**Background**

Owners of settling ponds, lagoons and small harbours need to clear silt and sand without draining the water or putting people on it. We want a small unmanned electric dredge. It floats, pumps the bed material ashore through the owner's hose, and is worked by radio from the bank. The banks can take anchors. The maker is a steel fabricator with its own foundry and machine shop.

**Goals**

- Dredge down to 10 m below the surface.
- Deliver at least 70 m³/h at 12 m head, in slurry of up to 1.25 kg/l, with stones up to 25 mm. Discharge pressure reaches 2 bar.
- Work lanes 35 m long, with 4 kN of pull against wind and drag anywhere in the lane.
- Bring the pump clear of the water for cleaning on the spot.
- Stop by itself if the radio link fails.
- Stay afloat if the hull is holed in one place.

**Constraints**

- Volume: 20 a year.
- Supply from shore: 400 V three-phase, fused at 40 A. All drives together: 12 kW.
- Discharge: DN100 PN10 flange to EN 1092.
- Mass: at most 2.5 t, lifted in by crane.
- Size afloat: at most 3.7 m long and 3.2 m wide. Height from keel to top: at most 3.1 m.
- On the lorry it may be no wider than 2.45 m. Removing items for the journey is allowed.
- It must float in 0.5 m of water.
- One person steps aboard for service: 1 kN.
- It stays outdoors and afloat all season, in sun, rain and abrasive water.
- The foundry doesn't pour high-chrome iron. The laser table is too short for a plate the length of the hull.

---

**What the brief asks of the structure**

The pump will weigh an estimated 305 kg, and 10 m of full hose and cable adds 150 kg. The normal lift is therefore 455 × 9.81 = 4.5 kN. A pump stuck in silt is worse: the hoist then pulls to its torque limit, and that sizes the frame.

**Design decisions**

1. **Put the pump on the bed, on a rope.** A deck pump would need a 10 m suction pipe and priming at every start. A rigid boom at 45° would be 14 m long on a hull of about 3 m. A submerged pump on a rope needs neither.

2. **Hang it in the middle of a U-shaped hull.** Over the end of a plain 3.05 × 2 m pontoon, 4.5 kN acts 1.8 m from the centre and trims the hull by about 10° (8.1 kN m / (9.81 × 4.7 m⁴)). Two 500 mm pontoons joined by a tank at one end leave a well 1,000 mm wide. The rope then hangs 30 mm from mid-length.

3. **Get the last buoyancy from bolted floats.** The steel hull covers 4.05 m², so 2.0 t alone would draw 0.49 m. The lorry leaves only 230 mm for a wider hull; floats widen the waterline by 830 mm. Four half-shell floats add about 0.5 m³ below the waterline and bring the draught to about 0.4 m. They are rotomoulded in HDPE with 7 mm walls, which suits 80 large hollow pieces a year. With them off, the width over the side pipes is 2,220 mm.

4. **Divide the hull and keep bolts out of it.** Two bulkheads in each pontoon, plus the tank, make seven chambers. The shells are 4 mm S235, folded in three 1,014 mm lengths to suit the laser table. Deck equipment bolts into tapped pads 16 or 20 mm thick, so no bolt enters a chamber. Sealed chambers stay bare inside.

5. **Travel on ropes.** A 300 mm propeller needs about 21 kW for 4 kN of static thrust, even without losses. Two 0.75 kW winches do it instead. They stand on diagonal corners, and each rope runs the length of the hull to a roller fairlead. A fairlead 200 mm from its drum would give a fleet angle above 20°; over 2.65 m it is about 3°.

6. **Size the winch drum for the top layer.** The barrel is 64 mm and takes six layers of 6 mm rope. The drive's rated 300 N m gives 300 / 0.065 = 4.6 kN on the sixth layer. The inverter's limit of 360 N m gives 360 / 0.065 = 5.5 kN there. On the first layer it would give 360 / 0.035 = 10.3 kN, so the PLC lowers the limit as the layers unwind, down to 5.5 × 0.035 = 0.19 kN m, and every layer pulls at most 5.5 kN. Rope travel is 52 m, with six dead turns left on.

7. **Keep the hoist drum narrow and in line with the sheave.** It is 94 mm wide and stands about 1.6 m from the sheave, so the fleet angle stays at 1.5°. The normal load on the third layer needs 4.5 × 0.12 = 0.54 kN m. The drive is rated at 800 N m and limited to 1,070 N m. That limit pulls 10.7 kN on the first layer and 8.9 kN on the third. A stuck pump can sink the hull by about 10.7 / (9.81 × 6.0 m²) = 0.18 m.

8. **Rake four legs to carry the sheave.** Both falls load the sheave with 21.4 kN, 198 mm in front of the beam's axis. Two upright legs of the same tube would share 10.7 × (0.105 + 0.616) = 7.7 kN m at the deck, or about 177 MPa. Four raked 88.9 × 4 mm tubes, with feet 1,830 × 1,000 mm apart, carry most of it along their length; the twist bends each with about 21.4 × 0.198 / 4 = 1.06 kN m, or 49 MPa. The beam is a 60 × 120 × 8 mm box in S355: 21.4 × 1.0 / 4 = 5.35 kN m gives 81 MPa. A closed section also takes the twist.

9. **Use one shaft for motor, impeller and agitator.** In the densest slurry the 250 mm impeller takes an estimated 45 N m and the agitator 5 N m. The 9 kW motor gives 59 N m, so no gearbox is needed. A 6310 bearing takes the thrust and a 6208 floats. Two mechanical seals run in 3.4 l of oil, with a water probe at the chamber's floor.

10. **Make wear adjustable.** High-chrome iron can't be poured here, so impeller, wear plate and back liner are cast in 42CrMo4 and hardened. The vanes run 1 mm off the wear plate. Three 1 mm shims come out one by one as both wear. The volute is ductile iron with 22 mm walls round its spiral; the housings above it are grey iron. Strainer holes are 28 mm, which gives a 25 mm stone 3 mm of play.

11. **Fail to standstill.** The stop button, loss of radio and the upper limit switch's second contact all act on a safety relay. It removes the inverters' torque and drops the line contactor, and spring brakes close on hoist and winches. A striker on the hoist rope lifts a forked paddle to trip the limit switch.

12. **Let the cables follow the movement.** The shore cable floats, and a mesh grip takes its tow off the gland. The pump cable runs along the well, keeps its spare length in a floating loop, and returns banded to the hose, away from the agitator.

**Making**

- Hull, frame and brackets: laser-cut plate, folded where needed, and sawn sections, welded or bolted together. At 20 a year this needs no press tools.
- Pump housings: sand cast with machining stock, then turned so that spigots and bearing seats run true. The rotor gap is only 0.5 mm a side.
- Wear parts: machined soft, hardened, then ground on their fits.
- Pump shaft, sheave shaft and winch barrels: turned, with bearing seats ground.
- Cabinet: folded stainless 304. Its stand is galvanised after welding, so closed tubes are vented.
- Bought: motors, reducers, bearings, seals, ropes, switchgear, glands, hose bend and fasteners.

**Assembly**

1. Weld each pontoon from the middle outward, so that inside seams are reached through an open end. Join them with the tank and cross beams.
2. Add pads, bosses, pipes and eyes. Air-test the chambers, then paint.
3. Bolt on floats, fenders, hose roller and walkway.
4. Fit hoist, winches and fairleads with their ropes spooled.
5. Build the pump from its bearing housing outward, fill the oil and set the pump in the well.
6. Erect the leg pairs and top beam over it, and hang the pump on its rope.
7. Mount the wired cabinet on its stand and run the cables.

For service the hoist raises the pump's stand 450 mm above deck. The agitator, strainer, wear plate and shims then come off from below. That puts hands under a load on one rope, so the pump must first be lowered on to a second hanger from the top beam, made for the 4.5 kN, and the isolator locked off. Where the hanger grips the pump has to be worked out.

**Check against the brief**

The pump's second hanger must be designed before release. The model doesn't have it yet.

| Target | Verdict |
|---|---|
| 10 m depth | Met: 10.8 m below the surface |
| 70 m³/h at 12 m | To be tested; estimate 85 m³/h at 14 m |
| 25 mm stones | To be tested: the strainer's holes are 28 mm, which leaves 28 − 25 = 3 mm of play, and the passages behind them are wider. In 25 mm holes a stone of that size would stick |
| 2 bar | Lower mechanical seal and lip seal met: rated 5 bar, against 3 bar with 10 m of water. Volute to be pressure-tested |
| 35 m lane, 4 kN | Lane met: 52 m of rope travel. Pull to be tested: 4.6 kN on the top layer, less the other rope's tension |
| Pump clear of water | Lift met: its stand rises to 0.98 m above the water. Safe cleaning from below missed until the second hanger's grip on the pump is worked out |
| Stop on radio loss | Provided; to be tested |
| Afloat when holed | To be tested; an end chamber loses 0.2 m³, the centre tank 0.4 m³. A hole at a bulkhead could open two, 0.4 m³ on one side; the heel that this gives must be worked out before release |
| 400 V, 12 kW | Met on the motors' ratings: 9 + 1.5 + 2 × 0.75 = 12 kW, and 18 + 3.5 + 2 × 2 = 25.5 A of the 40 A. Starting current to be tested |
| DN100 PN10 | Met at the volute's outlet, where a bought hose bend bolts on |
| 2.5 t | Met on the estimate of 2.0 t. The four lifting eyes aren't proven: their stress at the crane's sling angle has to be calculated, and the eyes then load-tested |
| 3.7 × 3.2 × 3.1 m | Met: 3.28 × 2.83 × 2.77 m |
| 2.45 m on the lorry | Met: 2.22 m |
| 0.5 m of water | About 0.4 m by volume; trim to be tested |
| 1 kN aboard | To be tested; a 3 mm walkway plate would reach about 145 MPa if a 300 mm strip carries it, and its aluminium can yield at about 160 MPa. The plate is therefore 4 mm thick: 145 × (3/4)² = 82 MPa |
| A season outdoors and afloat | Not shown: the closed cabinet's temperature in full sun is still to be calculated, and paint, seals and wear parts need a season's trial in abrasive water |

**Weak spots**

- The travel rope bends round a 64 mm barrel and is a wearing part. If it parts it can whip someone on the bank. This stays open until trials give a replacement interval and the manual bars people from a zone along the rope. It breaks at 23 kN, which is 23 / 5.5 = 4.2 times the winch's greatest pull. With a torque limit that stayed at 360 N m it would be only 23 / 10.3 = 2.2 times.
- A 3° fleet angle is wide for a smooth drum, so spooling must be tried under load. If the turns pile up, each winch needs a rope guide, which isn't drawn.
- Hardened steel will wear faster than chrome iron. The shims recover 3 mm; after that the parts are replaced.

design.py (build123d, millimetres) builds the pieces and their assembly, and ends with product, the parts list, where each made piece names the folder of its shop programs. Its other words: bodies: what moves as one, the first standing still; joins: how the copies of a body hold; joints: a tree, each at 0 in the pose drawn; stops: copies that meet at the end of a range; loops: pins that close a linkage; couples: gears, screws, belts and cables; cables: drawn only; order: each copy with the way it comes from, and how far; show: about six seconds of the product at work; digs: goes into the ground; yearly: how many are made in a year; spec: the ratings, loads, sizes and flows of such a product; drives: what moves each axis; tools: tool points with their payload; balances: it walks, flies, swims or balances; fills: oil, gas, sand, potting or vacuum in a vessel, not drawn. Part 1 of 5:

FILE: design.py
"""Remote-controlled electric mini dredge: a U-shaped steel pontoon with bolted floats, a rope hoist
a submersible agitator pump, two travel winches and a radio control cabinet."""

import functools
import math

from build123d import *


# ---------------------------------------------------------------- sizes

PITCH = {3: 0.5, 4: 0.7, 5: 0.8, 6: 1, 8: 1.25, 10: 1.5, 12: 1.75, 16: 2}  # ISO 261 coarse
CLEAR = {3: 3.4, 4: 4.5, 5: 5.5, 6: 6.6, 8: 9, 10: 11, 12: 13.5, 16: 17.5}  # ISO 273 medium
FINE = 1.5  # pitch of plugs, glands and panel devices
PLAY = 0.1  # off a spigot's diameter
TIGHT = 0.01  # on a bearing journal, k6
SHEAVE_SHRINK, ROTOR_SHRINK, STATOR_SHRINK = 0.05, 0.06, 0.095  # twice IT7 of each ground seat
WELD_GAP = 0.4  # in a cut hole round a welded-in piece
KEY_W, KEY_H, KEY_L, KEY_SEAT, KEY_ROOM = 10, 8, 36, 5, 3.3  # DIN 6885 A 10 x 8

# Hull; heights are from the deck
DECK = 1300  # above the bed of the pond
HULL_W, HULL_L = 2000, 3050
HULL_D = 930
WATER = -530
PONTOON_W = 500
PLATE, PLATE_R = 4, 5
SECTION_L = (HULL_L - 2 * PLATE) / 3  # three lengths suit the laser's table
WELL_W = HULL_W - 2 * PONTOON_W
WEB_W, WEB_R = 60, 60  # ring frames
DECK_BEAM, DECK_BEAM_L = (40, 4), 470  # angle under each leg
TANK_L = 1000
GIRDER_H, GIRDER_T = 100, 8  # flat bar under the pads of hoist and bow winch
TANK_RISE = 10  # its bottom clears the pontoons' bilges
OUTRIGGER_L, OUTRIGGER_W, OUTRIGGER_H, OUTRIGGER_TOE = 180, 350, 220, 35
TROUGH_W, TROUGH_D = 168, 124
TANK_DECK_W = (WELL_W - TROUGH_W) / 2
PLUG_DROP, TANK_PLUG_X = 50, -437
PLUG_M, PLUG_BOSS_D, PLUG_BOSS_H, PLUG_SPIGOT = 16, 34, 10, 28
PIPE_R, PIPE_T, PIPE_L = 110, 3, 1500
CROSS_BEAM, CROSS_BEAM_Y = (60, 60, 4), 160  # under the walkway
EYE_ROD, EYE_W, EYE_LEG, EYE_DROP, EYE_Y = 16, 64, 105, 92, 1020
PAD_T = 20
POST_W, POST_H, POST_T, POST_Y = 60, 135, 6, 45
POST_GLAND_Z, POST_EYE_Z, POST_EYE_D = 48, 108, 22

# Half-shell floats: length, half height, depth, edge radius, channel radius, pocket width, pocket corner, pocket's inner end, rim radius, flange
FLOAT = (1200, 400, 415, 42, PIPE_R + 4, 210, 100, 215, 20, 76)
FENDER = (580, 205, 210, 18, 50, 84, 22, 112, 14, 44)
FLOAT_WALL, FLOAT_BLEND = 7, 12
FLOAT_Y, FENDER_X = 915, 760
FLOAT_BOLTS, FENDER_BOLTS = (560, 660), (380, 308)
FLOAT_BOSS_D, FENDER_BOSS_D = 32, 25
FLOAT_HOLE, FENDER_HOLE = 44, 31  # room for the mouldings' scatter and their growth in the sun
FLOAT_WASHER_D, FENDER_WASHER_D = 90, 58
BOSS_THREAD, WIDE_WASHER_T = 28, 6
FOAM_HOLE, FLOAT_PLUG_Z, FENDER_PLUG_Z = 25, 295, 155
BALLAST_Y, BALLAST_Z, BALLAST_THREAD, SPIN_FLANGE = 105, 52, 26, 3

# Walkway and hose roller
WALK_L, WALK_W, WALK_T, WALK_R, WALK_LIP, WALK_Y = 1240, 420, 4, 6, 45, 2395
WALK_LIP_L = WELL_W - 20
TREAD_PITCH, TREAD_COUNT, TREAD_L, TREAD_W, TREAD_H = 50, (24, 7), 30, 8, 2
WALK_SCREWS = (850, 300)
BEAM_BUSH_D, BEAM_BUSH_HOLE = 16, 16.25
HOSE_ROLLER_D, HOSE_ROLLER_L, HOSE_AXLE_D, HOSE_ROLLER_BORE = 110, 390, 25, 25.5
HOSE_ROLLER_Y, HOSE_ROLLER_Z, ROLLER_LUG_T, ROLLER_LUG_W = 2080, 32, 8, 50
ROLLER_PLAY = 1  # at each end: black plastics grow in the sun
HOSE_AXLE_L = HOSE_ROLLER_L + 2 * ROLLER_PLAY

# Hoist frame
FRAME_Y, FOOT_X, FOOT_Y = 1600, 915, 500
FOOT_W, FOOT_T, FOOT_BOLTS, VENT_D = 150, 12, (114, 114), 20
LEG_D, LEG_WALL, LEG_TOP_X, LEG_TOP_Y, LEG_TOP_Z = 88.9, 4, 505, 52, 1688
LEG_RUN = math.hypot(FOOT_X - LEG_TOP_X, FOOT_Y - LEG_TOP_Y)
LEG_RISE = LEG_TOP_Z - PAD_T - FOOT_T
LEG_L, LEG_TILT = math.hypot(LEG_RUN, LEG_RISE), math.degrees(math.atan2(LEG_RUN, LEG_RISE))
HEAD_X, HEAD_PLATE, HEAD_T, SEAT_T, HEAD_BOLTS = 500, (170, 240), 12, 8, (128, 200)
BEAM, BEAM_L = (60, 120, 8), 1040
BEAM_Z = LEG_TOP_Z + HEAD_T + SEAT_T
GUSSET_T, GUSSET_W, GUSSET_X, GUSSET_TOE = 8, 78, 462, 8
DUCT, DUCT_L, DUCT_START, BAND_AT = (40, 40, 2), 1545, 150, (300, 1300)

# Sheave head
HOIST_ROPE, SHEAVE_Y, SHEAVE_Z = 10, 1402, 1741
SHEAVE_PITCH_D, SHEAVE_D, SHEAVE_W, SHEAVE_BORE, GROOVE_R, GROOVE_FLARE = 186, 206, 32, 35, 5.5, 22.5
CHEEK_FRONT, CHEEK_BACK, CHEEK_H, CHEEK_T, CHEEK_GAP, CHEEK_HOLE = 132, 164, 174, 10, 76, 46
LUG_W, LUG_T = 56, 12
LUG_BACK = FRAME_Y - BEAM[0] / 2 - SHEAVE_Y
LUG_BOLTS = [(136, rise) for rise in (-62, 0, 62)]
UCF_BORE, UCF_BOLTS, UCF_FLANGE, UCF_RING = 30, (83, 83), 13, (2, 40)  # UCF206 flange bearing
CHEEK_OUT = CHEEK_GAP / 2 + CHEEK_T
SHEAVE_SHAFT_END, SHEAVE_COLLAR, ENCODER_STUB = 95, (42, 8), (12, 145)
COVER_W, COVER_DEPTH, COVER_T, COVER_TAB, COVER_SCREWS = 160, 125, 1.5, (26, 30), (190, 134)
GUARD_D, GUARD_AT = 20, [(side * COVER_SCREWS[0] / 2, COVER_SCREWS[1] / 2) for side in (-1, 1)]  # a third of the rope's diameter off the rim
TAB_AT = [(x, -y) for x, y in GUARD_AT]
ENCODER_SCREWS, ENCODER_HUB = [(-21, 0), (21, 0)], (20, 42, 58.1)  # the hub's diameter, length and depth
TETHER_W, TETHER_T, TETHER_RISE, TETHER_AT = 16, 0.5, 8, (56, 0)
SWITCH_X, SWITCH_SCREWS, SWITCH_DROP = -80, [(-32, 0), (32, 0)], 95
PADDLE_W, PADDLE_T, PADDLE_ARM, PADDLE_TIP, PADDLE_SLOPE = 96, 3, 84, 84, 42
PADDLE_HEEL, PADDLE_BAR, PADDLE_SCREWS = 12, 14, [(0, -15), (0, 15)]
PADDLE_GAP, PADDLE_THROAT, PADDLE_SWING = 70, 56, 28  # the rope may swing 9 degrees before it touches
STRIKER_D, STRIKER_H, STRIKER_SOCKET, SWAGE_D = 110, 22, 16, 22  # on the rope's terminal

# Hoist winch; places along the drum are from the hull's centre line
HOIST_Y, HOIST_Z = 900, 205
HOIST_TRAVEL = (-1750, 10000)  # rope paid out; the limit paddle lies 40 higher, and three dead turns stay on
HOIST_TUBE, HOIST_TUBE_L = (190, 8), 94  # narrow and in the sheave's plane, for a fleet angle of 1.5 degrees
HOIST_LAY, HOIST_LAYERS = 9, 2  # turns in a layer; lifting the pump clear begins a third layer
HOIST_FLANGE_D, HOIST_FLANGE_T = 290, 10
HOIST_FACE = HOIST_TUBE_L / 2 + HOIST_FLANGE_T
HOIST_PITCH_D = HOIST_TUBE[0] + (2 * HOIST_LAYERS - 1) * HOIST_ROPE
HOIST_LIMIT = 1070
DEAD_END_R, DEAD_END_TURNS, DEAD_END_RISE, DEAD_END_SLOT = 107, (-54, -22, 22), 24, (88, 14)  # the rope's way out through a flange
CLAMP, CLAMP_T, CLAMP_SCREWS = (39, 20), 12, (19.5, 0)  # on the rope's dead end
CLAMP_AT = (DEAD_END_R * math.cos(math.radians(DEAD_END_TURNS[-1])), 0)
HOIST_HUB_D, HOIST_COLLAR, HOIST_HUB_L = 70, (78, 76), 196
HUB_END_X = HOIST_FACE + HOIST_COLLAR[1] - HOIST_HUB_L
STUB_SPIGOT, STUB_BODY, HOIST_STUB_L = 40, (58, 120), 184
HOIST_SHAFT_D, HOIST_KEY_W, HOIST_KEY_ROOM = 45, 14, 3.8  # DIN 6885 14 x 9
BRACKET_W, BRACKET_T, BRACKET_R, BRACKET_FOOT = 200, 10, 12, 80
BRACKET_BOLT_X, BRACKET_BOLTS, HOIST_PAD = 40, (0, 160), (70, 200)
BEARING_BRACKET_X, GEAR_BRACKET_X = -195, 150
HOIST_SPIGOT, HOIST_PCD, HOIST_GEAR_L = 110, 165, 112
SHIELD_R, SHIELD_T, SHIELD_DROP, SHIELD_BACK, SHIELD_WING = 156, 2, 160, 20, 82
SHIELD_SCREWS = [(-86, -80), (-86, -140)]

# Travel winch; places along the drum are from the middle of its cradle
WINCH_X, WINCH_Y, WINCH_Z, WINCH_ROPE = -650, 240, 185, 6
CRADLE_L, CRADLE_W, CRADLE_H, CRADLE_T, CRADLE_R, CRADLE_FLANGE = 640, 320, 185, 6, 10, 65
CRADLE_NOTCH, CRADLE_FOOT_W, CRADLE_BOLT_IN, CRADLE_BOLTS, WINCH_PAD = (200, 95), 270, 40, (0, 170), (80, 320)
RAIL_L, RAIL_TOP, RAIL_LEG, RAIL_T, RAIL_R, RAIL_BOLT_DROP, RAIL_SCREW_Y = 606, 60, 50, 8, 12, 33, 120
APRON_SCREWS, APRON_LAP = (-240, -155, -96), 28
RAIL_Y, RAIL_Z = CRADLE_W / 2 - CRADLE_T, PAD_T + CRADLE_H
SUPPORT_T, SUPPORT_X, SUPPORT_ARM, SUPPORT_ARM_H, SUPPORT_HALF, SUPPORT_R = 25, (-30, 195), 134, 32, 80, 14
SUPPORT_TOP = RAIL_Z - RAIL_T - WINCH_Z
WINCH_BEARING = (40, 68, 15)  # 6008
DRUM_SEAT, DRUM_FLOAT = WINCH_BEARING[1] + 2 * TIGHT, 1  # H7: the outer rings slide between the spigots of motor and reducer
WINCH_SPIGOT = SUPPORT_T - WINCH_BEARING[2] - DRUM_FLOAT / 2
WINCH_PCD, WINCH_FLANGE_W, WINCH_FLANGE_T = 185, 154, 12
SUPPORT_THREAD, LID_THREAD = 20, 10
TIE_D, TIE_L = 20, SUPPORT_X[1] - SUPPORT_X[0] - SUPPORT_T
BARREL_D, BARREL_BORE, BARREL_SEAT, BARREL_SHOULDER, BARREL_HEX = 64, 20, 58, 47, (32, 45)
WINCH_FLANGE_D, WINCH_CHEEK_T, DRUM_GAP = 160, 10, 2  # two rope diameters over the sixth layer
HEX_AF, HEX_L, HEX_X = 12, 348, -50
WINCH_LAY, WINCH_LAYERS, COIL_Z = 29, 4, 13
COIL_D = BARREL_D + 2 * WINCH_LAYERS * WINCH_ROPE
ANCHOR_X, ANCHOR_Z, ANCHOR_D, ANCHOR_THREAD = 20, 23, 6.5, 14.5  # cross hole for the rope's dead end
WINCH_TURNS = (-55, 110)  # 52 m of travel in six layers, with six dead turns
WINCH_LIMIT = 360  # N m at the drum: the inverter's torque limit on the top layer; it drops as the layers unwind
BOX_L, BOX_H, BOX_DEPTH, BOX_WALL, BOX_FLOOR, BOX_X, BOX_Z, LID_T = 226, 124, 36, 20, 16, -138, 90, 8
BOX_Y = RAIL_T - RAIL_Y
LID_PLUGS, LID_VENT = (50, 0), (-76, 0)
LID_SCREW_IN, LID_CORD_IN, BOX_THREAD, BOX_EARTH_AT = 8, 15, 9.5, (30, 32)
STRIP, STRIP_POLES, POLE_PITCH, CORE_D = (36, 60, 14), 7, 6, 3
BOX_GLANDS, BOX_SCREWS, STRIP_SCREWS, APRON_HOLE = (124, 0), (0, 80), (0, 50), 40

# Fairlead
FAIR_X, FAIR_Y = 620, 135
FAIR_BASE, FAIR_PAD_T, FAIR_BASE_T, FAIR_BOLTS = (280, 250), 16, 20, (190, 204)
HOOD_W, HOOD_H, HOOD_DEPTH, HOOD_T, HOOD_TOP_T = 270, 190, 150, 6, 16
HOOD_SCREWS, HOOD_THREAD, HOOD_NOTCH, HOOD_NOTCH_Z = (100, 0), 14, (44, 36), 92
UPRIGHT_D, UPRIGHT_AT = 90, [(-52, 25), (52, 25)]
LEVEL_D, LEVEL_AT = 45, [(-48, 36), (-48, 138)]
UPRIGHT_L, LEVEL_L = HOOD_H - HOOD_TOP_T - 2 * ROLLER_PLAY, HOOD_W - 2 * HOOD_T - 2 * ROLLER_PLAY
ROLLER_AXLE, ROLLER_SLEEVE, ROLLER_BORE = 16, (21.3, 2.3), 21.75
ROLLER_CORE, BUSH_SEAT, BUSH_FLANGE, BUSH_GRIP = 24, (28, 26), (36, 2), 0.1

# Cabinet stand
STAND_X, STAND_Y, STAND_SPREAD = 400, 675, 105
STAND_FOOT, STAND_FOOT_T, STAND_BOLTS = (100, 370), 10, (60, 326)
STAND_TUBE, KNEE_ANGLE, KNEE_RISE = (60, 70, 3), 30, 118
FRAME_TUBE, CAP_TUBE = (40, 40, 3), (80, 40, 3)
SHELF_T, SHELF_FRONT, SHELF_WINDOW = 6, 545, (690, 110)
ARM_FRONT, EYEBOLT_X = 580, 530
EYE_BUSH_D, EYE_BUSH_HOLE = 25, 25.25
RAIL_SLEEVE, RAIL_SLEEVE_HOLE = (13.5, 2), 13.75
ZINC_VENT, RAIL_VENTS = 10, 1114  # in the undersides of closed tubes

# Cabinet; depths are from the face of the doors
CAB_W, CAB_H, CAB_D, CAB_Y, CAB_Z = 1200, 800, 285, 600, 428
CAB_T, CAB_R, CAB_FRONT, CAB_LIP = 2, 2, 21, 40
CAB_BOLTS, CAB_MID = (1000, 150), 150
BACK_BOLTS = [(-450, CAB_H - 18), (450, CAB_H - 18)]
ARM_Z = CAB_Z - SHELF_T - FRAME_TUBE[1]
STAND_POST_L = ARM_Z - KNEE_RISE - PAD_T - STAND_FOOT_T
ARM_L = CAB_Y + CAB_D - ARM_FRONT
FRAME_W, FRAME_H = CAB_W + 20, CAB_Z + CAB_H + 2 - ARM_Z
DOOR_W, DOOR_H, DOOR_RIM, DOOR_GAP = 599, 796, 16, 2
DOOR_X = (DOOR_W + DOOR_GAP) / 2
HINGE_X, HINGE_Y, HINGE_Z, DOOR_SWING = 592, 7, 280, 105  # concealed hinges
STILE = (15, 3, 710)
DOOR_TUBE, DOOR_FRAME, DOOR_FRAME_X = (15, 15, 1.5), (546, 756), 290.5  # the frame carries the seal
SEAL_W, SEAL_H = 9, 6  # foam, squeezed to 4
MULLION_W, MULLION_DEPTH, MULLION_L, MULLION_STUD_Z = 56, 30, CAB_H - 2 * CAB_LIP - 1, 344
MULLION_LUG, MULLION_LUG_HOLE = (40, 56, 3), (8, 12)  # the hole's size and its place from the end
STAY_PIVOT, STAY_PIN = (432, 12), (370, 40)  # on the shut door and under the roof
STAY_W, STAY_T, STAY_LUG = 16, 3, (40, 18, 10)
STAY_BRACKET_W, STAY_BRACKET_L = 50, 45
STAY_Z = (CAB_H + DOOR_FRAME[1] - DOOR_TUBE[0]) / 2 - STAY_LUG[2]
BUTTON_HOLE = 22.5  # IEC 60947-5-1
LAMPS = [(-365, 295), (-305, 295), (-245, 295)]  # from the middle of the cabinet's front
SELECTORS = [(-485, 175), (-425, 175), (-305, 175), (-365, 55)]
BUTTONS = [(-365, 175), (-305, 55)]
RESET_AT, STOP_AT, HANDLE_AT = (-185, 175), (-130, 175), (167, 250)
LOCKS = [(48, 345), (48, 0), (48, -345)]
LOCK_CAMS = (90, 180, -90)  # behind the roof's lip, the mullion and the floor's lip
UNLOCKED = {"lock 1": -90, "lock 2": -90, "lock 3": 90}
DISPLAY_AT, AMMETER_AT, HOURS_AT = (-458, 295), (293, 260), (384, 260)
DISPLAY_CUT, AMMETER_CUT, HOURS_CUT = (92, 45), (68, 68), (45, 45)  # IEC 61554
TOWER_AT, AERIAL_AT, AERIAL_HOLE = (0, 115), (280, 95), 12.5
GLAND_Y = 120
GLANDS = {"bow winch": (-310, 20), "supply": (-45, 32), "pump": (25, 32),
          "hoist": (182, 20), "encoder": (228, 16), "limit": (270, 16), "stern winch": (316, 20)}
PANEL, PANEL_T, PANEL_SCREWS, PANEL_POST = (1080, 650), 3, (1030, 600), (20, 23)
POST_THREAD = 15
PANEL_Y = CAB_D - CAB_T - PANEL_POST[1] - PANEL_T
DIN_ROWS, DIN_L, DIN_SCREWS = (HANDLE_AT[1], 20, -210), 820, (-390, -130, 130, 390)  # EN 60715 rails
DIN_X = 80
BOARD, BOARD_T, BOARD_HOLES, BOARD_HOLE, BOARD_AT, BOARD_LIFT = (100, 70), 1.6, (90, 60), 3.2, (-430, 20), 9
BOARD_PLUGS = (-30, -14, 14, 30)
STANDOFF_HOLE, EARTH_AT = 4.2, (-140, -300)
FLOOR_EARTHS, DOOR_EARTH_AT = [(-440, 130), (440, 130), (EARTH_AT[0], 190)], (500, 100)

# Pump
PUMP_Y, PUMP_TURN = SHEAVE_Y + SHEAVE_PITCH_D / 2, 202
VOLUTE_Z, VOLUTE_HALF, VOLUTE_WALL, VOLUTE_FACE = 330, 68, 22, 80
VOLUTE_PLAN = [(218, 198, 200), (-258, 198, 180), (-258, -238, 245), (218, -238, 225)]  # corners and radii of the spiral
VOLUTE_EARS, EAR_R, EAR_T = [(232, -8), (-30, 212), (-272, 12), (-10, -252)], 26, 16  # for handling and clamping
WET_D, WET_PCD, WET_BORE, PUMP_SCREWS = 380, 346, 290, 6
OUTLET_X, OUTLET_Y, OUTLET_D, OUTLET_WALL = -188, 280, 100, 12
DN100_D, DN100_PCD, DN100_T, GASKET_T = 220, 180, 22, 2  # EN 1092 DN100 PN10
DRAFT, CAST_R, ROOT_R = 2, 6, 3
VOLUTE_LOW, VOLUTE_TOP = VOLUTE_Z - VOLUTE_FACE, VOLUTE_Z + VOLUTE_FACE
WEAR_LOW, WEAR_TOP, EYE_D, MOUTH_D = 229, 300, 120, 250
SHIMS, SHIM_T = 3, 1  # one comes out for each millimetre that the vanes and the wear plate lose
WEAR_FACE = VOLUTE_LOW - SHIMS * SHIM_T
IMPELLER_D, VANE_Z, VANE_H, VANE_T, SHROUD_T, IMPELLER_BORE, IMPELLER_HUB = 250, 301, 45, 13, 12, 35, (60, 310, 375)
VANE_ARC = [(52, 0), (86, 58), (115, 100)]  # radius and angle of three points on a vane
LINER_LOW, LINER_TOP, LINER_CUP, LINER_BORE, LINER_T = 362, 422, 250, 72, 16
OIL_LOW, OIL_FLOOR, OIL_FOOT, OIL_TOP, OIL_BORE = 410, 432, 452, 570, 240
FILLER_Z, OIL_LITRES = 522, 3.4  # oil to the filler covers the upper seal
SUMP_Z, SUMP_M, SUMP_THREAD, SUMP_DEPTH = 437.5, 12, 14, 74  # the water probe and the drain lie level with the chamber's floor
OIL_D, MOTOR_FLANGE_D, MOTOR_PCD, PUMP_FLANGE_T = 270, 324, 302, 20
SEAL_D, SEAL_SEAT, SEAL_SEAT_H, SEAT_NOSE, LIP_SEAL, SHAFT_WAY = 45, 63, 10, (53, 3), (62, 8), 52  # EN 12756, DIN 3760
KEEPER_D, KEEPER_T, KEEPER_PCD = 100, 2, 84
SEAL_GRIP = 0.08  # a seal's rubber bellows is squeezed further than drawn
SEAL_RING_D, CUP_GRIP = 58, 1.2  # a seal's seat; its rubber cup is stretched over it by 2% and squeezed by 22%
RUBBER_GRIP = 0.3
HOUSING_LOW, HOUSING_WEB, HOUSING_FLOOR, HOUSING_HUB_D, HOUSING_CUP = 505, 534, 555, 150, 218
LOWER_BEARING, UPPER_BEARING = (50, 110, 27), (40, 80, 18)  # 6310 and 6208
SHAFT_THREAD, VOLUTE_THREAD, CASING_THREAD, RETAINER_THREAD, LIFT_THREAD = 26, 22, 23, 12, 21
BEARING_CLIP, SEAL_CLIP = (47, 2.15, 2), (42.5, 1.85, 1.75)  # DIN 471 50 and 45: the groove's root and width, the clip's thickness
SEAL_LOW = OIL_FLOOR + SEAT_NOSE[1]
SEAL_HEAD_H = (HOUSING_LOW - SEAL_LOW - SEAL_CLIP[2]) / 2  # each head's spring bears on the circlip between them
RETAINER_D, RETAINER_BORE, RETAINER_T, RETAINER_PCD = 190, 98, 6, 172  # a driver passes the rotor
CASING_LOW, CASING_TOP, CASING_MOUTH, CASING_NECK, SPIGOT_H = 586, 810, 242, 224, 14
CASING_D, COVER_D, COVER_PCD, DOME_D = 278, 270, 248, 226
STATOR_D, STATOR_BORE, STATOR_Z, STATOR_L, ROTOR_BORE = 240, 150, 611, 130, 55
CORD, CORD_GROOVE_W, CORD_GROOVE_DEPTH = 3, 4, 2.35  # O-rings, ISO 3601
COVER_RELIEF, COVER_ROOM, COVER_TOP, COVER_HUB_D, PUMP_GLAND_AT = 850, 854, 890, 104, (0, -76)
PROBE_GLAND_AT, PUMP_EARTH_AT = (0, 76), (54, 54)
PROBE_JOINT_AT = (0, 90)  # on the winding, where the leads of probe and thermistors join the cable's thin cores
LIFT_PLATE, LIFT_T, LIFT_BOLTS, LIFT_LUG_W, LIFT_EYE_Z = (170, 60), 12, (126, 0), 70, 42
PUMP_EYE, PROBE_L = COVER_TOP + LIFT_T + LIFT_EYE_Z, 22
AGITATOR_Z, AGITATOR_H, AGITATOR_D, AGITATOR_BORE, SLEEVE_D = 50, 56, 58, 32, 45
BLADE_SWEEP, BLADE_W, BLADE_T, BLADE_PITCH, BLADE_Z, BLADE_ROOT_R = 130, 40, 8, 20, 14, 45
# In slurry of 1.25 kg/l the agitator takes 5 N m and the impeller 45 N m, of the motor's 59
STRAINER_D, STRAINER_H, STRAINER_T, STRAINER_HOLE, STRAINER_COUNT = 300, 100, 3, 28, 20  # its holes lie over 120 from the impeller, ISO 13857
STRAINER_ROWS, STRAINER_RING_T, STRAINER_RING_BORE, SIEVE_T, SIEVE_BORE = (30, 70), 8, 280, 6, 70
SIEVE_RINGS = [(140, 10), (230, 16)]
STRAINER_Z = WEAR_LOW - STRAINER_RING_T - STRAINER_H
STAND_RING, STAND_RING_T, PUMP_LEG_W = (460, 390), 10, 24

# Floating supply cable: the middle of each float and the way the cable runs there
SUPPLY_D, WINCH_CABLE, SENSOR_CABLE = 22, 12, 8
POWER_LOOM, LOOM, CONTROL = 8, 4, "#22409a plastic"  # inside the cabinet
CABLE_TRACK = -WINCH_X - BOX_X - BOX_GLANDS[0] / 2
CLIPS_Y, CLIP_REACH, CLIP_T = (800, 1350, 1900, 2450), 10, 1.5  # the reach is from the stud to the cable's side
WELL_CLIPS_Y, WELL_CABLE_Z = (1450, 1950, 2450, 2950), -130
EARTH_THREAD, EARTH_LUG_T, STUD_FOOT, EARTH_WIRE = 9.5, 1, 0.8, "#9dbb1e plastic"
HULL_EARTH_AT = (EARTH_AT[0], CAB_Y + GLAND_Y)
WELL_CABLE_X = STUD_FOOT + CLIP_T + (SUPPLY_D - WELL_W) / 2
FLOAT_GRIP = 2  # of the cable floats' foam on the cable
FLOAT_RUN, BAND_RUN = 150, 40  # a cable runs straight through a float and under a band
RESTRICTOR_START, RESTRICTOR_L, RESTRICTOR_ENDS = 27, 50, (44, 32)  # the shore cable's bend restrictor; its start is from the post
STOCKING, STOCKING_T, LANYARD = (0.05, 0.7), 1.2, 5  # the cable grip's ends, as shares of the way to the first float
HOSE_D, HOSE_BEND, HOSE_SKEW, HOSE_ARCH = 116, 370, 19, 150  # it arches past the motor, so many degrees off the hull's line and round
HOSE_ASTERN = [(60, 2250, -780), (60, 3300, WATER), (60, 3900, WATER)]
HOSE_SIDE = (HOSE_D + SUPPLY_D) / 2
# The spare length of the pump's cable floats astern; it is drawn short
BIGHT_FLOATS = [((WELL_CABLE_X, 3650, -490), (0, 1, 0)), ((-270, 3900, -490), (1, 0, 0)), ((-50, 3650, -490), (0, -1, 0))]
YELLOW_FLOATS = [((-420, -110, -150), (-1, -0.05, -0.15)), ((-960, -110, -97), (-1, 0.3, 0.1)), ((-1290, 238, -154), (-1, 0.45, -0.35)),
                 ((-1668, 413, -380), (-1, 0.8, -0.6)), ((-1940, 835, -490), (-1, 1, 0)), ((-2195, 1290, -490), (-0.1, 1, 0)),
                 ((-2080, 1705, -490), (0.6, 1, 0)), ((-1855, 2170, -490), (0.25, 1, 0)), ((-1795, 2675, -490), (0, 1, 0))]
PINK_FLOATS = [((-1560, 3335, -490), (1, 0.6, 0)), ((-1195, 3445, -490), (1, 0.15, 0))]

UP, DOWN, LEFT, RIGHT, FORE, AFT = (0, 0, 1), (0, 0, -1), (-1, 0, 0), (1, 0, 0), (0, -1, 0), (0, 1, 0)
ON = (Align.CENTER, Align.CENTER, Align.MIN)
UNDER = (Align.CENTER, Align.CENTER, Align.MAX)


# ---------------------------------------------------------------- sketches and features


def tan(degrees):
    return math.tan(math.radians(degrees))


def polar(radius, degrees):
    return radius * math.cos(math.radians(degrees)), radius * math.sin(math.radians(degrees))


def corners(across, along):
    """A rectangular hole pattern; two holes if one pitch is 0."""
    return sorted({(i * across / 2 + 0, j * along / 2 + 0) for i in (-1, 1) for j in (-1, 1)})


def circle_of(pcd, count, start=0):
    return [polar(pcd / 2, start + 360 * k / count) for k in range(count)]


def facing(origin, way=UP):
    """The plane at origin that looks along way; on a wall its y points up."""
    across = Vector(UP).cross(Vector(way))
    return Plane(origin, x_dir=across if across.length else RIGHT, z_dir=way)


def outline(points, plane=Plane.XY):
    """A face through corners (u, v) or (u, v, radius)."""
    with BuildSketch(plane) as sketch:
        Polygon(*[p[:2] for p in points], align=None)
        for u, v, radius in (p for p in points if len(p) == 3):
            fillet(sketch.vertices().sort_by_distance((u, v, 0))[0], radius)
    return sketch.sketch


def half_section(points):
    """A turned piece's section through (diameter, z) or (diameter, z, chamfer); a negative chamfer is a radius."""
    with BuildSketch(Plane.XZ) as sketch:
        Polygon(*[(p[0] / 2, p[1]) for p in points], align=None)
        for d, z, size in (p for p in points if len(p) == 3):
            corner = sketch.vertices().sort_by_distance((d / 2, z, 0))[0]
            if size > 0:
                chamfer(corner, size)
            else:
                fillet(corner, -size)
    return sketch.sketch


def folded(points, thickness, radius, plane):
    """The section of a bent sheet; the metal lies left of the line through points."""
    line = [Vector(*p) for p in points]
    ways = [(b - a).normalized() for a, b in zip(line, line[1:])]
    near, far = [], []
    for point, before, after in zip(line, [ways[0], *ways], [*ways, ways[-1]]):
        other = point + Vector(UP).cross(before + after) * (thickness / (1 + before.dot(after)))
        turn = before.cross(after).Z
        radii = [[], []] if abs(turn) < 1e-9 else [[radius + thickness], [radius]][::1 if turn > 0 else -1]
        near.append((point.X, point.Y, *radii[0]))
        far.append((other.X, other.Y, *radii[1]))
    return outline(near + far[::-1], plane)


def box_section(width, height, wall):
    """EN 10219 hollow section."""
    with BuildSketch() as sketch:
        RectangleRounded(width, height, 2 * wall)
        RectangleRounded(width - 2 * wall, height - 2 * wall, wall, mode=Mode.SUBTRACT)
    return sketch.sketch


def hexagon(across_flats, z=0):
    with BuildSketch(Plane.XY.offset(z)) as sketch:
        RegularPolygon(across_flats / 2, 6, major_radius=False)
    return sketch.sketch


def holes(points, d, plane=Plane.XY, depth=None):
    """Holes square to plane: right through, or to a depth under it."""
    with Locations(plane), Locations(*points):
        if depth:
            Cylinder(d / 2, depth, align=UNDER, mode=Mode.SUBTRACT)
        else:
            Hole(d / 2)


def tapped(points, size, plane, depth):
    """Blind tapped holes, drilled three pitches deeper than their thread."""
    holes(points, size, plane, depth)
    holes(points, size - PITCH[size], plane, depth + 3 * PITCH[size])


def creases(part, hollow=False):
    """The edges at which two faces meet at an angle; with hollow, the inside corners only."""
    normals = {}
    for face in part.faces():
        for edge in face.edges():
            normals.setdefault(edge, []).append(face.normal_at(edge @ 0.5))
    return [edge for edge, pair in normals.items() if pair[0].dot(pair[-1]) < 0.99
            and (not hollow or part.is_inside(edge @ 0.5 + (pair[0] - pair[-1]).normalized() * 0.3))]


def mitre(z, angle, keep):
    split(bisect_by=Plane((0, 0, z), z_dir=(-tan(angle), 0, 1)), keep=keep)


def key_seat(shaft_d, z):
    """The outline of a key's seat, on its floor."""
    with BuildSketch(facing((shaft_d / 2 - KEY_SEAT, 0, z), RIGHT)) as sketch:
        SlotOverall(KEY_L, KEY_W, rotation=90)
    return sketch.sketch


def keyway(bore, width=KEY_W, room=KEY_ROOM):
    return outline([(0, -width / 2), (bore / 2 + room, -width / 2), (bore / 2 + room, width / 2), (0, width / 2)])


def cord_groove(d, z):
    """The corners of an O-ring's groove about height z in a spigot of diameter d, going up."""
    root, half = d - 2 * CORD_GROOVE_DEPTH, CORD_GROOVE_W / 2
    return [(d, z - half), (root, z - half), (root, z + half), (d, z + half)]


# ---------------------------------------------------------------- hull


def make_hull_shell():
    """Side and deck of one length of pontoon; turned over, it is the other side and the bottom."""
    x, z = PONTOON_W / 2, HULL_D / 2
    with BuildPart() as shell:
        extrude(folded([(x, z), (-x, z), (-x, PLATE - z)], PLATE, PLATE_R, Plane.XZ), SECTION_L / 2, both=True)
    return shell.part


def make_well_shell():
    """The shell that takes the middle chamber's test plug."""
    with BuildPart() as shell:
        add(make_hull_shell())
        holes([(0, PLUG_DROP - HULL_D / 2)], PLUG_SPIGOT + WELD_GAP, Plane.YZ)
    return shell.part


def make_end_plate():
    with BuildPart() as plate:
        Box(PONTOON_W, HULL_D, PLATE, align=UNDER)
        holes([(0, HULL_D / 2 - PLUG_DROP)], PLUG_SPIGOT + WELD_GAP)
    return plate.part


def make_bulkhead():
    """The chambers are welded shut and air-tested, so nothing inside them is painted."""
    x, y = PONTOON_W / 2 - PLATE, HULL_D / 2 - PLATE
    with BuildPart() as plate:
        extrude(outline([(-x, -y), (x, -y, PLATE_R + 1), (x, y), (-x, y, PLATE_R + 1)]), PLATE / 2, both=True)
    return plate.part


def make_web_frame():
    with BuildPart() as frame:
        add(make_bulkhead())
        with BuildSketch():
            RectangleRounded(PONTOON_W - 2 * WEB_W, HULL_D - 2 * WEB_W, WEB_R)
        extrude(amount=PLATE, both=True, mode=Mode.SUBTRACT)
    return frame.part


def make_deck_beam():
    leg, wall = DECK_BEAM
    with BuildPart() as beam:
        extrude(outline([(0, 0), (leg, 0), (leg, wall), (wall, wall), (wall, leg), (0, leg)]), DECK_BEAM_L / 2, both=True)
    return beam.part


def make_tank_end():
    x, notch, radius = WELL_W / 2, TROUGH_W / 2, PLATE_R + PLATE - 1
    with BuildPart() as plate:
        extrude(outline([(-x, -HULL_D), (x, -HULL_D), (x, 0), (notch, 0), (notch, -TROUGH_D, radius),
                         (-notch, -TROUGH_D, radius), (-notch, 0), (-x, 0)]), -PLATE)
        holes([(TANK_PLUG_X, -PLUG_DROP)], PLUG_SPIGOT + WELD_GAP)
    return plate.part


def make_tank_bottom():
    with BuildPart() as plate:
        Box(WELL_W, TANK_L - 2 * PLATE, PLATE, align=ON)
    return plate.part


def make_tank_deck():
    with BuildPart() as plate:
        Box(TANK_DECK_W, TANK_L - 2 * PLATE, PLATE, align=UNDER)
    return plate.part


def make_hoist_girder():
    """Spans from the trough to the pontoon and takes the pull of the hoist or the bow winch off the deck plate."""
    with BuildPart() as girder:
        Box(GIRDER_T, GIRDER_H, TANK_DECK_W)
    return girder.part


def make_trough():
    x = TROUGH_W / 2
    with BuildPart() as trough:
        extrude(folded([(-x, 0), (-x, -TROUGH_D), (x, -TROUGH_D), (x, 0)], PLATE, PLATE_R, Plane.XZ), TANK_L / 2, both=True)
    return trough.part


def make_outrigger():
    """Carries the inner end of the stern winch over the well."""
    y = OUTRIGGER_W / 2
    with BuildPart() as bracket:
        extrude(folded([(y, -OUTRIGGER_H), (y, 0), (-y, 0), (-y, -OUTRIGGER_H)], PLATE, PLATE_R, Plane.YZ), OUTRIGGER_L)
        split(bisect_by=Plane((OUTRIGGER_L, 0, -OUTRIGGER_TOE), z_dir=(OUTRIGGER_TOE - OUTRIGGER_H, 0, OUTRIGGER_L - OUTRIGGER_TOE)))
    return bracket.part


def make_cable_post():
    """Stands in the trough and holds a cable's gland; the shore cable's grip is made fast to its eye."""
    x = POST_W / 2
    with BuildPart() as post:
        extrude(outline([(-x, 0), (x, 0), (x, POST_H, x - 5), (-x, POST_H, x - 5)]), -POST_T)
        holes([(0, POST_GLAND_Z)], GLANDS["supply"][1] + 0.5)
        holes([(0, POST_EYE_Z)], POST_EYE_D)
    return post.part


def make_side_pipe():
    """Half pipe along the hull, on which the floats' channels sit."""
    with BuildPart() as pipe:
        with BuildSketch(Plane.YZ):
            Circle(PIPE_R)
            Circle(PIPE_R - PIPE_T, mode=Mode.SUBTRACT)
        extrude(amount=PIPE_L / 2, both=True)
        split(bisect_by=Plane.XY)
    return pipe.part


def make_pipe_cap():
    with BuildPart() as cap:
        Cylinder(PIPE_R, PIPE_T)
        split(bisect_by=Plane.XZ, keep=Keep.BOTTOM)
    return cap.part


def make_cross_beam():
    with BuildPart() as beam:
        extrude(box_section(*CROSS_BEAM), WELL_W / 2, both=True)
        top = Plane((WALK_SCREWS[1] / 2 - CROSS_BEAM_Y, CROSS_BEAM[1] / 2, 0), x_dir=UP, z_dir=AFT)
        holes(corners(WALK_SCREWS[0], 0), BEAM_BUSH_HOLE, top)
    return beam.part


def make_lifting_eye():
    x = EYE_W / 2
    with BuildPart() as eye:
        with BuildLine():
            Line((-x, 0), (-x, EYE_LEG))
            ThreePointArc((-x, EYE_LEG), (0, EYE_LEG + x), (x, EYE_LEG))
            Line((x, EYE_LEG), (x, 0))
        with BuildSketch(facing((-x, 0, 0), AFT)):
            Circle(EYE_ROD / 2)
        sweep()
    return eye.part


def deck_pad(size, bolts, thickness=PAD_T):
    """A doubler tapped M12, so that no bolt goes through the deck."""
    with BuildPart() as pad:
        Box(*size, thickness, align=ON)
        holes(corners(*bolts), 12)
    return pad.part


def make_leg_pad():
    return deck_pad((FOOT_W, FOOT_W), FOOT_BOLTS)


def make_winch_pad():
    return deck_pad(WINCH_PAD, CRADLE_BOLTS)


def make_hoist_pad():
    return deck_pad(HOIST_PAD, BRACKET_BOLTS)


def make_stand_pad():
    return deck_pad(STAND_FOOT, STAND_BOLTS)


def make_fairlead_pad():
    return deck_pad(FAIR_BASE, FAIR_BOLTS, FAIR_PAD_T)


def make_plug_boss():
    with BuildPart() as boss:
        revolve(half_section([(0, -PLATE), (PLUG_SPIGOT, -PLATE, 0.5), (PLUG_SPIGOT, 0), (PLUG_BOSS_D, 0),
                              (PLUG_BOSS_D, PLUG_BOSS_H), (0, PLUG_BOSS_H)]))
        holes([(0, 0)], PLUG_M)
    return boss.part


def spacer_boss(d, height, size):
    """Passes through a float's flange or a tube, so that the bolt can't crush it."""
    with BuildPart() as boss:
        Cylinder(d / 2, height, align=ON)
        chamfer(boss.edges().sort_by(Axis.Z)[-1], 1)
        tapped([(0, 0)], size, Plane.XY.offset(height), BOSS_THREAD)
    return boss.part


def make_beam_bush():
    return spacer_boss(BEAM_BUSH_D, CROSS_BEAM[1], 8)


def make_float_boss():
    return spacer_boss(FLOAT_BOSS_D, FLOAT[-1], 16)


def make_fender_boss():
    return spacer_boss(FENDER_BOSS_D, FENDER[-1], 12)


# ---------------------------------------------------------------- floats, walkway and hose roller


@functools.cache
def half_shell(sizes, bolts, hole_d, inset=0):
    """The body of a half float, flat face on z = 0; with inset, the room inside its wall."""
    length, half, depth, edge_r, channel_r, pocket_w, pocket_r, pocket_y, blend, flange = sizes
    radius = (half**2 + depth**2) / (2 * depth)
    low = math.sqrt((radius - inset) ** 2 - (inset + radius - depth) ** 2)
    with BuildPart() as body:
        with BuildSketch(Plane.YZ):
            with BuildLine():
                ThreePointArc((-low, inset), (0, depth - inset), (low, inset))
                Line((low, inset), (-low, inset))
            make_face()
        extrude(amount=length / 2 - inset, both=True)
        fillet(body.edges(), edge_r - inset)
        with BuildPart(mode=Mode.SUBTRACT) as pockets:
            with BuildSketch(Plane.XY.offset(flange - inset)), Locations(*corners(bolts[0], 2 * pocket_y + half)):
                RectangleRounded(pocket_w + 2 * inset, half + 2 * inset, pocket_r + inset)
            extrude(amount=depth)
            fillet(pockets.edges().group_by(Axis.Z)[0], FLOAT_BLEND + inset)
        Cylinder(channel_r + inset, length, rotation=(0, 90, 0), mode=Mode.SUBTRACT)
        fillet(creases(body.part), blend - inset)
        holes(corners(*bolts), hole_d + 2 * inset)
        fillet(creases(body.part), FLOAT_BLEND - inset)
    return body.part


def make_side_float():
    with BuildPart() as shell:
        add(half_shell(FLOAT, FLOAT_BOLTS, FLOAT_HOLE))
        add(half_shell(FLOAT, FLOAT_BOLTS, FLOAT_HOLE, FLOAT_WALL), mode=Mode.SUBTRACT)
        holes([(0, FLOAT_PLUG_Z)], FOAM_HOLE, Plane.YZ.offset(FLOAT[0] / 2), 2 * FLOAT_WALL)
    return shell.part


def make_fender():
    top = Plane.YZ.offset(FENDER[0] / 2)
    with BuildPart() as shell:
        add(half_shell(FENDER, FENDER_BOLTS, FENDER_HOLE))
        add(half_shell(FENDER, FENDER_BOLTS, FENDER_HOLE, FLOAT_WALL), mode=Mode.SUBTRACT)
        holes([(0, FENDER_PLUG_Z), (-BALLAST_Y, BALLAST_Z), (BALLAST_Y, BALLAST_Z)], FOAM_HOLE, top, 2 * FLOAT_WALL)
    return shell.part


def make_float_washer():
    with BuildPart() as washer:
        Cylinder(FLOAT_WASHER_D / 2, WIDE_WASHER_T, align=ON)
        holes([(0, 0)], CLEAR[16])
    return washer.part


def treads():
    """Place and angle of each raised bar of the chequer pattern; the screws' places stay flat."""
    across, along = TREAD_COUNT
    grid = [((i - (across - 1) / 2) * TREAD_PITCH, (j - (along - 1) / 2) * TREAD_PITCH, 45 if (i + j) % 2 else 135)
            for j in range(along) for i in range(across)]
    return [tread for tread in grid if tread[:2] not in corners(*WALK_SCREWS)]


def make_walkway():
    y = WALK_W / 2
    with BuildPart() as bar:
        with BuildSketch():
            SlotOverall(TREAD_L + 2 * TREAD_H, TREAD_W + 2 * TREAD_H)
        extrude(amount=TREAD_H, taper=45)
    with BuildPart() as plate:
        extrude(folded([(y, -WALK_LIP), (y, WALK_T), (-y, WALK_T), (-y, -WALK_LIP)], WALK_T, WALK_R, Plane.YZ), WALK_LIP_L / 2, both=True)
        Box(WALK_L, WALK_W - 2 * (WALK_R + 2 * WALK_T), WALK_T, align=ON)
        for z, mode in ((WALK_T, Mode.ADD), (0, Mode.SUBTRACT)):
            with Locations(*[Location((u, v, z), angle) for u, v, angle in treads()]):
                add(bar.part, mode=mode)
        holes(corners(*WALK_SCREWS), CLEAR[8])
    return plate.part


def make_hose_roller():
    """Fends the hanging hose off the walkway while the pump is lifted."""
    with BuildPart() as roller:
        revolve(half_section([(HOSE_ROLLER_BORE, 0), (HOSE_ROLLER_D, 0, 2), (HOSE_ROLLER_D, HOSE_ROLLER_L, 2), (HOSE_ROLLER_BORE, HOSE_ROLLER_L)]))
    return roller.part


def tapped_bar(d, length, size):
    """A spacer with a tapped hole in each end."""
    with BuildPart() as bar:
        Cylinder(d / 2, length, align=ON)
        chamfer(bar.edges().filter_by(GeomType.CIRCLE), 1)
        for end in (facing((0, 0, 0), DOWN), facing((0, 0, length))):
            tapped([(0, 0)], size, end, 2.5 * size)
    return bar.part


def make_hose_axle():
    return tapped_bar(HOSE_AXLE_D, HOSE_AXLE_L, 10)


def make_roller_lug():
    """Reaches from under the front cross beam, round the walkway's lip, to the roller's axle."""
    half = ROLLER_LUG_W / 2
    back, under = WALK_Y - CROSS_BEAM_Y + CROSS_BEAM[0] / 2 - HOSE_ROLLER_Y, -CROSS_BEAM[1] - HOSE_ROLLER_Z
    with BuildPart() as lug:
        extrude(outline([(-half, half, half - 1), (-half, under - ROLLER_LUG_W, ROLLER_LUG_W), (back, under - ROLLER_LUG_W, half),
                         (back, under), (half, under, half), (half, half, half - 1)]), ROLLER_LUG_T / 2, both=True)
        holes([(0, 0)], CLEAR[10])
    return lug.part


# ---------------------------------------------------------------- hoist frame and sheave head


def make_leg():
    with BuildPart() as leg:
        with BuildSketch(Plane.XY.offset(-LEG_D)):
            Circle(LEG_D / 2)
            Circle(LEG_D / 2 - LEG_WALL, mode=Mode.SUBTRACT)
        extrude(amount=LEG_L + 2 * LEG_D)
        mitre(0, LEG_TILT, Keep.TOP)
        mitre(LEG_L, LEG_TILT, Keep.BOTTOM)
    return leg.part


def make_leg_foot():
    with BuildPart() as foot:
        Box(FOOT_W, FOOT_W, FOOT_T, align=ON)
        fillet(foot.edges().filter_by(Axis.Z), 6)
        holes(corners(*FOOT_BOLTS), CLEAR[12])
        holes([(0, 0)], VENT_D)
    return foot.part


def make_head_plate():
    with BuildPart() as plate:
        Box(*HEAD_PLATE, HEAD_T, align=ON)
        fillet(plate.edges().filter_by(Axis.Z), 6)
        holes(corners(*HEAD_BOLTS), 12)
    return plate.part


def make_beam_seat():
    with BuildPart() as plate:
        Box(*HEAD_PLATE, SEAT_T, align=ON)
        fillet(plate.edges().filter_by(Axis.Z), 6)
        holes(corners(*HEAD_BOLTS), CLEAR[12])
    return plate.part


def make_top_beam():
    with BuildPart() as beam:
        extrude(box_section(*BEAM), BEAM_L / 2, both=True)
        holes(SWITCH_SCREWS, 5, Plane((0, -BEAM[1] / 2, SWITCH_X), x_dir=UP, z_dir=FORE), BEAM[2])
    return beam.part


def make_beam_end():
    top, foot = BEAM[0] / 2, BEAM[0] / 2 + GUSSET_W
    with BuildPart() as plate:
        extrude(outline([(-foot, 0), (foot, 0), (foot, GUSSET_TOE), (top, BEAM[1]), (-top, BEAM[1]), (-foot, GUSSET_TOE)]), GUSSET_T)
    return plate.part


def make_gusset():
    top = BEAM[1] - 2 * BEAM[2]
    with BuildPart() as plate:
        extrude(outline([(0, 0), (GUSSET_W, 0), (GUSSET_W, GUSSET_TOE), (GUSSET_TOE, top), (0, top)]), GUSSET_T / 2, both=True)
    return plate.part


def make_cable_duct():
    with BuildPart() as duct:
        extrude(box_section(*DUCT), DUCT_L)
    return duct.part


def make_head_lug():
    with BuildPart() as lug:
        with Locations((LUG_BACK - LUG_W / 2, 0)):
            Box(LUG_W, CHEEK_H, LUG_T)
        holes(LUG_BOLTS, 12)
    return lug.part


def make_cheek():
    y = CHEEK_H / 2
    with BuildPart() as cheek:
        extrude(outline([(-CHEEK_FRONT, -y, 6), (CHEEK_BACK, -y, 6), (CHEEK_BACK, y, 6), (-CHEEK_FRONT, y, 6)]), CHEEK_T / 2, both=True)
        holes([(0, 0)], CHEEK_HOLE)
        holes(LUG_BOLTS, CLEAR[12])
        holes(GUARD_AT, CLEAR[8])
        holes(corners(*UCF_BOLTS), 10)
        holes(TAB_AT, 8)
    return cheek.part


def make_rope_guard():
    return tapped_bar(GUARD_D, CHEEK_GAP, 8)


def rope_groove(inset=0):
    """Radius and half width at the groove's root, where its arc meets the flank, and on the flank above the rim."""
    centre = (SHEAVE_PITCH_D - HOIST_ROPE) / 2 + GROOVE_R
    half, drop = polar(GROOVE_R - inset, GROOVE_FLARE)
    return (centre - GROOVE_R + inset, 0), (centre - drop, half), (centre - drop + 3 * GROOVE_R, half + 3 * GROOVE_R * tan(GROOVE_FLARE))


def make_sheave():
    z, (root, (low, near), (high, far)) = SHEAVE_W / 2, rope_groove()
    with BuildPart() as sheave:
        revolve(half_section([(SHEAVE_BORE, -z), (SHEAVE_D, -z, 1), (SHEAVE_D, z, 1), (SHEAVE_BORE, z, 1)]))
        with BuildSketch(Plane.XZ):
            with BuildLine():
                ThreePointArc((low, -near), root, (low, near))
                Polyline((low, near), (high, far), (high, -far), (low, -near))
            make_face()
        revolve(mode=Mode.SUBTRACT)
    return sheave.part


def make_sheave_shaft():
    shoulder, hub, seat = CHEEK_OUT + UCF_RING[0], SHEAVE_W / 2, SHEAVE_BORE + SHEAVE_SHRINK
    journal, (collar_d, collar_h), (stub_d, stub_end) = UCF_BORE - 2 * TIGHT, SHEAVE_COLLAR, ENCODER_STUB
    with BuildPart() as shaft:
        revolve(half_section([(0, -SHEAVE_SHAFT_END), (journal, -SHEAVE_SHAFT_END, 1), (journal, -shoulder), (seat, -shoulder, 0.5), (seat, hub),
                              (collar_d, hub), (collar_d, hub + collar_h), (seat, hub + collar_h), (seat, shoulder, 0.5), (journal, shoulder),
                              (journal, SHEAVE_SHAFT_END, 1), (stub_d, SHEAVE_SHAFT_END), (stub_d, stub_end, 1), (0, stub_end)]))
    return shaft.part


def make_encoder_cover():
    """A hood on four tabs, open below for the cable."""
    x, y, corner, (reach, width) = COVER_W / 2, CHEEK_H / 2, 3 * COVER_T, COVER_TAB
    hat = [(x + reach, COVER_T), (x, COVER_T), (x, COVER_DEPTH), (-x, COVER_DEPTH), (-x, COVER_T), (-x - reach, COVER_T)]
    with BuildPart() as cover:
        extrude(folded(hat, COVER_T, COVER_T, Plane.XZ.offset(corner - y)), CHEEK_H - corner)
        Box(COVER_W + 2 * reach, COVER_SCREWS[1] - width, 2 * corner, align=ON, mode=Mode.SUBTRACT)
        extrude(folded([(y, corner), (y, COVER_DEPTH), (0, COVER_DEPTH)], COVER_T, COVER_T, Plane.YZ), x - corner, both=True)
        holes(corners(*COVER_SCREWS), CLEAR[8])
        holes([TETHER_AT], CLEAR[5])
    return cover.part


def make_limit_paddle():
    """A fork that stands well clear of the rope; the striker lifts it if the hoist overruns."""
    run, rise = polar(PADDLE_TIP, PADDLE_SLOPE)
    with BuildPart() as paddle:
        extrude(folded([(-PADDLE_HEEL, 0), (PADDLE_ARM, 0), (PADDLE_ARM + run, rise)], PADDLE_T, PADDLE_T, Plane.XZ), PADDLE_W / 2, both=True)
        holes(PADDLE_SCREWS, CLEAR[5])
        with BuildSketch(), Locations((PADDLE_THROAT + PADDLE_ARM, 0)):
            RectangleRounded(2 * PADDLE_ARM, PADDLE_GAP, 20)
        extrude(amount=PADDLE_TIP, mode=Mode.SUBTRACT)
    return paddle.part


def make_limit_striker():
    socket, hole = SWAGE_D - BUSH_GRIP, HOIST_ROPE + 4
    with BuildPart() as striker:
        revolve(half_section([(socket, 0, 0.5), (STRIKER_D, 0, 1), (STRIKER_D, STRIKER_H, 2), (hole, STRIKER_H), (hole, STRIKER_SOCKET), (socket, STRIKER_SOCKET)]))
    return striker.part

# ---------------------------------------------------------------- hoist winch


def bracket_bolts():
    """The underside of a hoist bracket's foot, and the bolts' places on it."""
    return facing((0, PAD_T - HOIST_Z, BRACKET_BOLT_X), FORE), corners(*BRACKET_BOLTS[::-1])


def shield_screws(side):
    """As seen from outside the left (-1) or right (1) bracket."""
    return [(side * y, z) for y, z in SHIELD_SCREWS]


def hoist_bracket(side):
    """An upright about the drum's axis, with its foot turned outward."""
    drop, half, (sole, bolts) = HOIST_Z - PAD_T, BRACKET_W / 2, bracket_bolts()
    with BuildPart() as bracket:
        extrude(folded([(-drop, BRACKET_FOOT), (-drop, 0), (0, 0)], BRACKET_T, BRACKET_R, Plane.YZ), half, both=True)
        Cylinder(half, BRACKET_T, align=ON)
        holes(bolts, CLEAR[12], sole)
        holes(shield_screws(side), 6)
    return bracket.part


def make_gear_bracket():
    with BuildPart() as bracket:
        add(hoist_bracket(1))
        holes([(0, 0)], HOIST_SPIGOT + WELD_GAP)
        holes(circle_of(HOIST_PCD, 6), CLEAR[10])
    return bracket.part


def make_bearing_bracket():
    with BuildPart() as bracket:
        add(hoist_bracket(-1))
        holes([(0, 0)], CHEEK_HOLE)
        holes(corners(*UCF_BOLTS), 10)
    return bracket.part


def make_drum_shield():
    """Keeps hands and the cabinet's cables off the drum."""
    left, right = BEARING_BRACKET_X - BRACKET_T - SHIELD_T, GEAR_BRACKET_X + BRACKET_T + SHIELD_T
    knee, corner, wing = SHIELD_R * tan(22.5), 3 * SHIELD_T, SHIELD_WING - SHIELD_R
    side = [(SHIELD_BACK, SHIELD_R), (-knee, SHIELD_R), (-SHIELD_R, knee), (-SHIELD_R, 0)]
    with BuildPart() as shield:
        extrude(folded([(left, wing), (left, -SHIELD_R), (right, -SHIELD_R), (right, wing)], SHIELD_T, SHIELD_T, Plane.XY.offset(-SHIELD_DROP)),
                SHIELD_DROP + round(knee) - 2 * corner)
        extrude(folded(side, SHIELD_T, SHIELD_T, Plane.YZ.offset(left + corner)), right - left - 2 * corner)
        holes([(0, 0)], BRACKET_W + SHIELD_T, Plane.YZ)
        holes(SHIELD_SCREWS, CLEAR[6], Plane.YZ)
    return shield.part


def make_hoist_barrel():
    d, wall = HOIST_TUBE
    with BuildPart() as barrel:
        Cylinder(d / 2, HOIST_TUBE_L, align=ON)
        holes([(0, 0)], d - 2 * wall)
    return barrel.part


def make_hoist_flange():
    start, end = (Vector(polar(DEAD_END_R, turn)) for turn in DEAD_END_TURNS[:2])
    with BuildPart() as flange:
        with BuildSketch():
            Circle(HOIST_FLANGE_D / 2)
            with Locations((start + end) / 2):
                SlotOverall(*DEAD_END_SLOT, rotation=90 + sum(DEAD_END_TURNS[:2]) / 2, mode=Mode.SUBTRACT)
        extrude(amount=HOIST_FLANGE_T)
        holes([(0, 0)], HOIST_HUB_D + WELD_GAP)
        holes(corners(*CLAMP_SCREWS), 8, facing((*CLAMP_AT, 0)))
    return flange.part


def make_rope_clamp():
    """Two screws press the rope's dead end between it and the drum's flange."""
    with BuildPart() as clamp:
        with BuildSketch():
            SlotOverall(*CLAMP)
        extrude(amount=CLAMP_T)
        holes(corners(*CLAMP_SCREWS), CLEAR[8])
    return clamp.part


def make_hoist_hub():
    """Passes through both flanges; its one bore lines up the reducer's shaft and the stub."""
    collar_d, collar_h = HOIST_COLLAR
    inner = collar_h - HOIST_HUB_L
    with BuildPart() as hub:
        revolve(half_section([(HOIST_SHAFT_D, inner, 1), (HOIST_HUB_D, inner, 1), (HOIST_HUB_D, 0), (collar_d, 0),
                              (collar_d, collar_h, 1), (HOIST_SHAFT_D, collar_h, 1)]))
        extrude(keyway(HOIST_SHAFT_D, HOIST_KEY_W, HOIST_KEY_ROOM), HOIST_HUB_L, both=True, mode=Mode.SUBTRACT)
    return hub.part


def make_hoist_stub():
    (body_d, body_l), spigot = STUB_BODY, HOIST_SHAFT_D - PLAY / 2
    shoulder, neck, journal = HUB_END_X - BEARING_BRACKET_X + BRACKET_T + UCF_RING[0], UCF_BORE + 10, UCF_BORE - 2 * TIGHT
    with BuildPart() as stub:
        revolve(half_section([(0, -STUB_SPIGOT), (spigot, -STUB_SPIGOT, 1), (spigot, 0), (body_d, 0), (body_d, body_l, 6),
                              (neck, body_l), (neck, shoulder, 0.5), (journal, shoulder), (journal, HOIST_STUB_L, 1), (0, HOIST_STUB_L)]))
    return stub.part


# ---------------------------------------------------------------- travel winch and fairlead


def make_cradle_end():
    y = CRADLE_W / 2
    relief = CRADLE_R + 2 * CRADLE_T
    sides = [(CRADLE_FLANGE, y), (0, y), (0, -y), (CRADLE_FLANGE, -y)]
    with BuildPart() as end:
        extrude(folded(sides, CRADLE_T, CRADLE_R, Plane.XY.offset(relief)), CRADLE_H - relief)
        extrude(folded([(0, 2 * relief), (0, 0), (CRADLE_FLANGE, 0)], CRADLE_T, CRADLE_R, Plane.XZ), CRADLE_FOOT_W / 2, both=True)
        with BuildSketch(Plane.YZ), Locations((0, CRADLE_H)):
            RectangleRounded(CRADLE_NOTCH[0], 2 * CRADLE_NOTCH[1], CRADLE_R)
        extrude(amount=CRADLE_T, mode=Mode.SUBTRACT)
        holes(corners(*CRADLE_BOLTS), CLEAR[12], facing((CRADLE_BOLT_IN, 0, 0)))
        holes([(CRADLE_BOLT_IN, CRADLE_H - RAIL_BOLT_DROP)], CLEAR[10], Plane.XZ)
    return end.part


def rail_holes(side):
    """Face, places and size of each row of holes in the front (-1) or back (1) rail."""
    leg = facing((0, 0, -RAIL_BOLT_DROP), (0, side, 0))
    rows = [(Plane.XY, [(x + SUPPORT_T / 2, side * (RAIL_SCREW_Y - RAIL_Y)) for x in SUPPORT_X], CLEAR[8]),
            (leg, corners(CRADLE_L - 2 * CRADLE_BOLT_IN, 0), CLEAR[10])]
    return rows if side > 0 else rows + [(leg, [(x, 0) for x in APRON_SCREWS], CLEAR[6])]


def winch_rail(side):
    """The angle along the front (-1) or back (1) of the cradle, under which the drum supports hang."""
    angle = [(0, -RAIL_LEG), (0, 0), (-side * RAIL_TOP, 0)][::side]
    with BuildPart() as rail:
        extrude(folded(angle, RAIL_T, RAIL_R, Plane.YZ), RAIL_L / 2, both=True)
        for face, spots, d in rail_holes(side):
            holes(spots, d, face)
    return rail.part
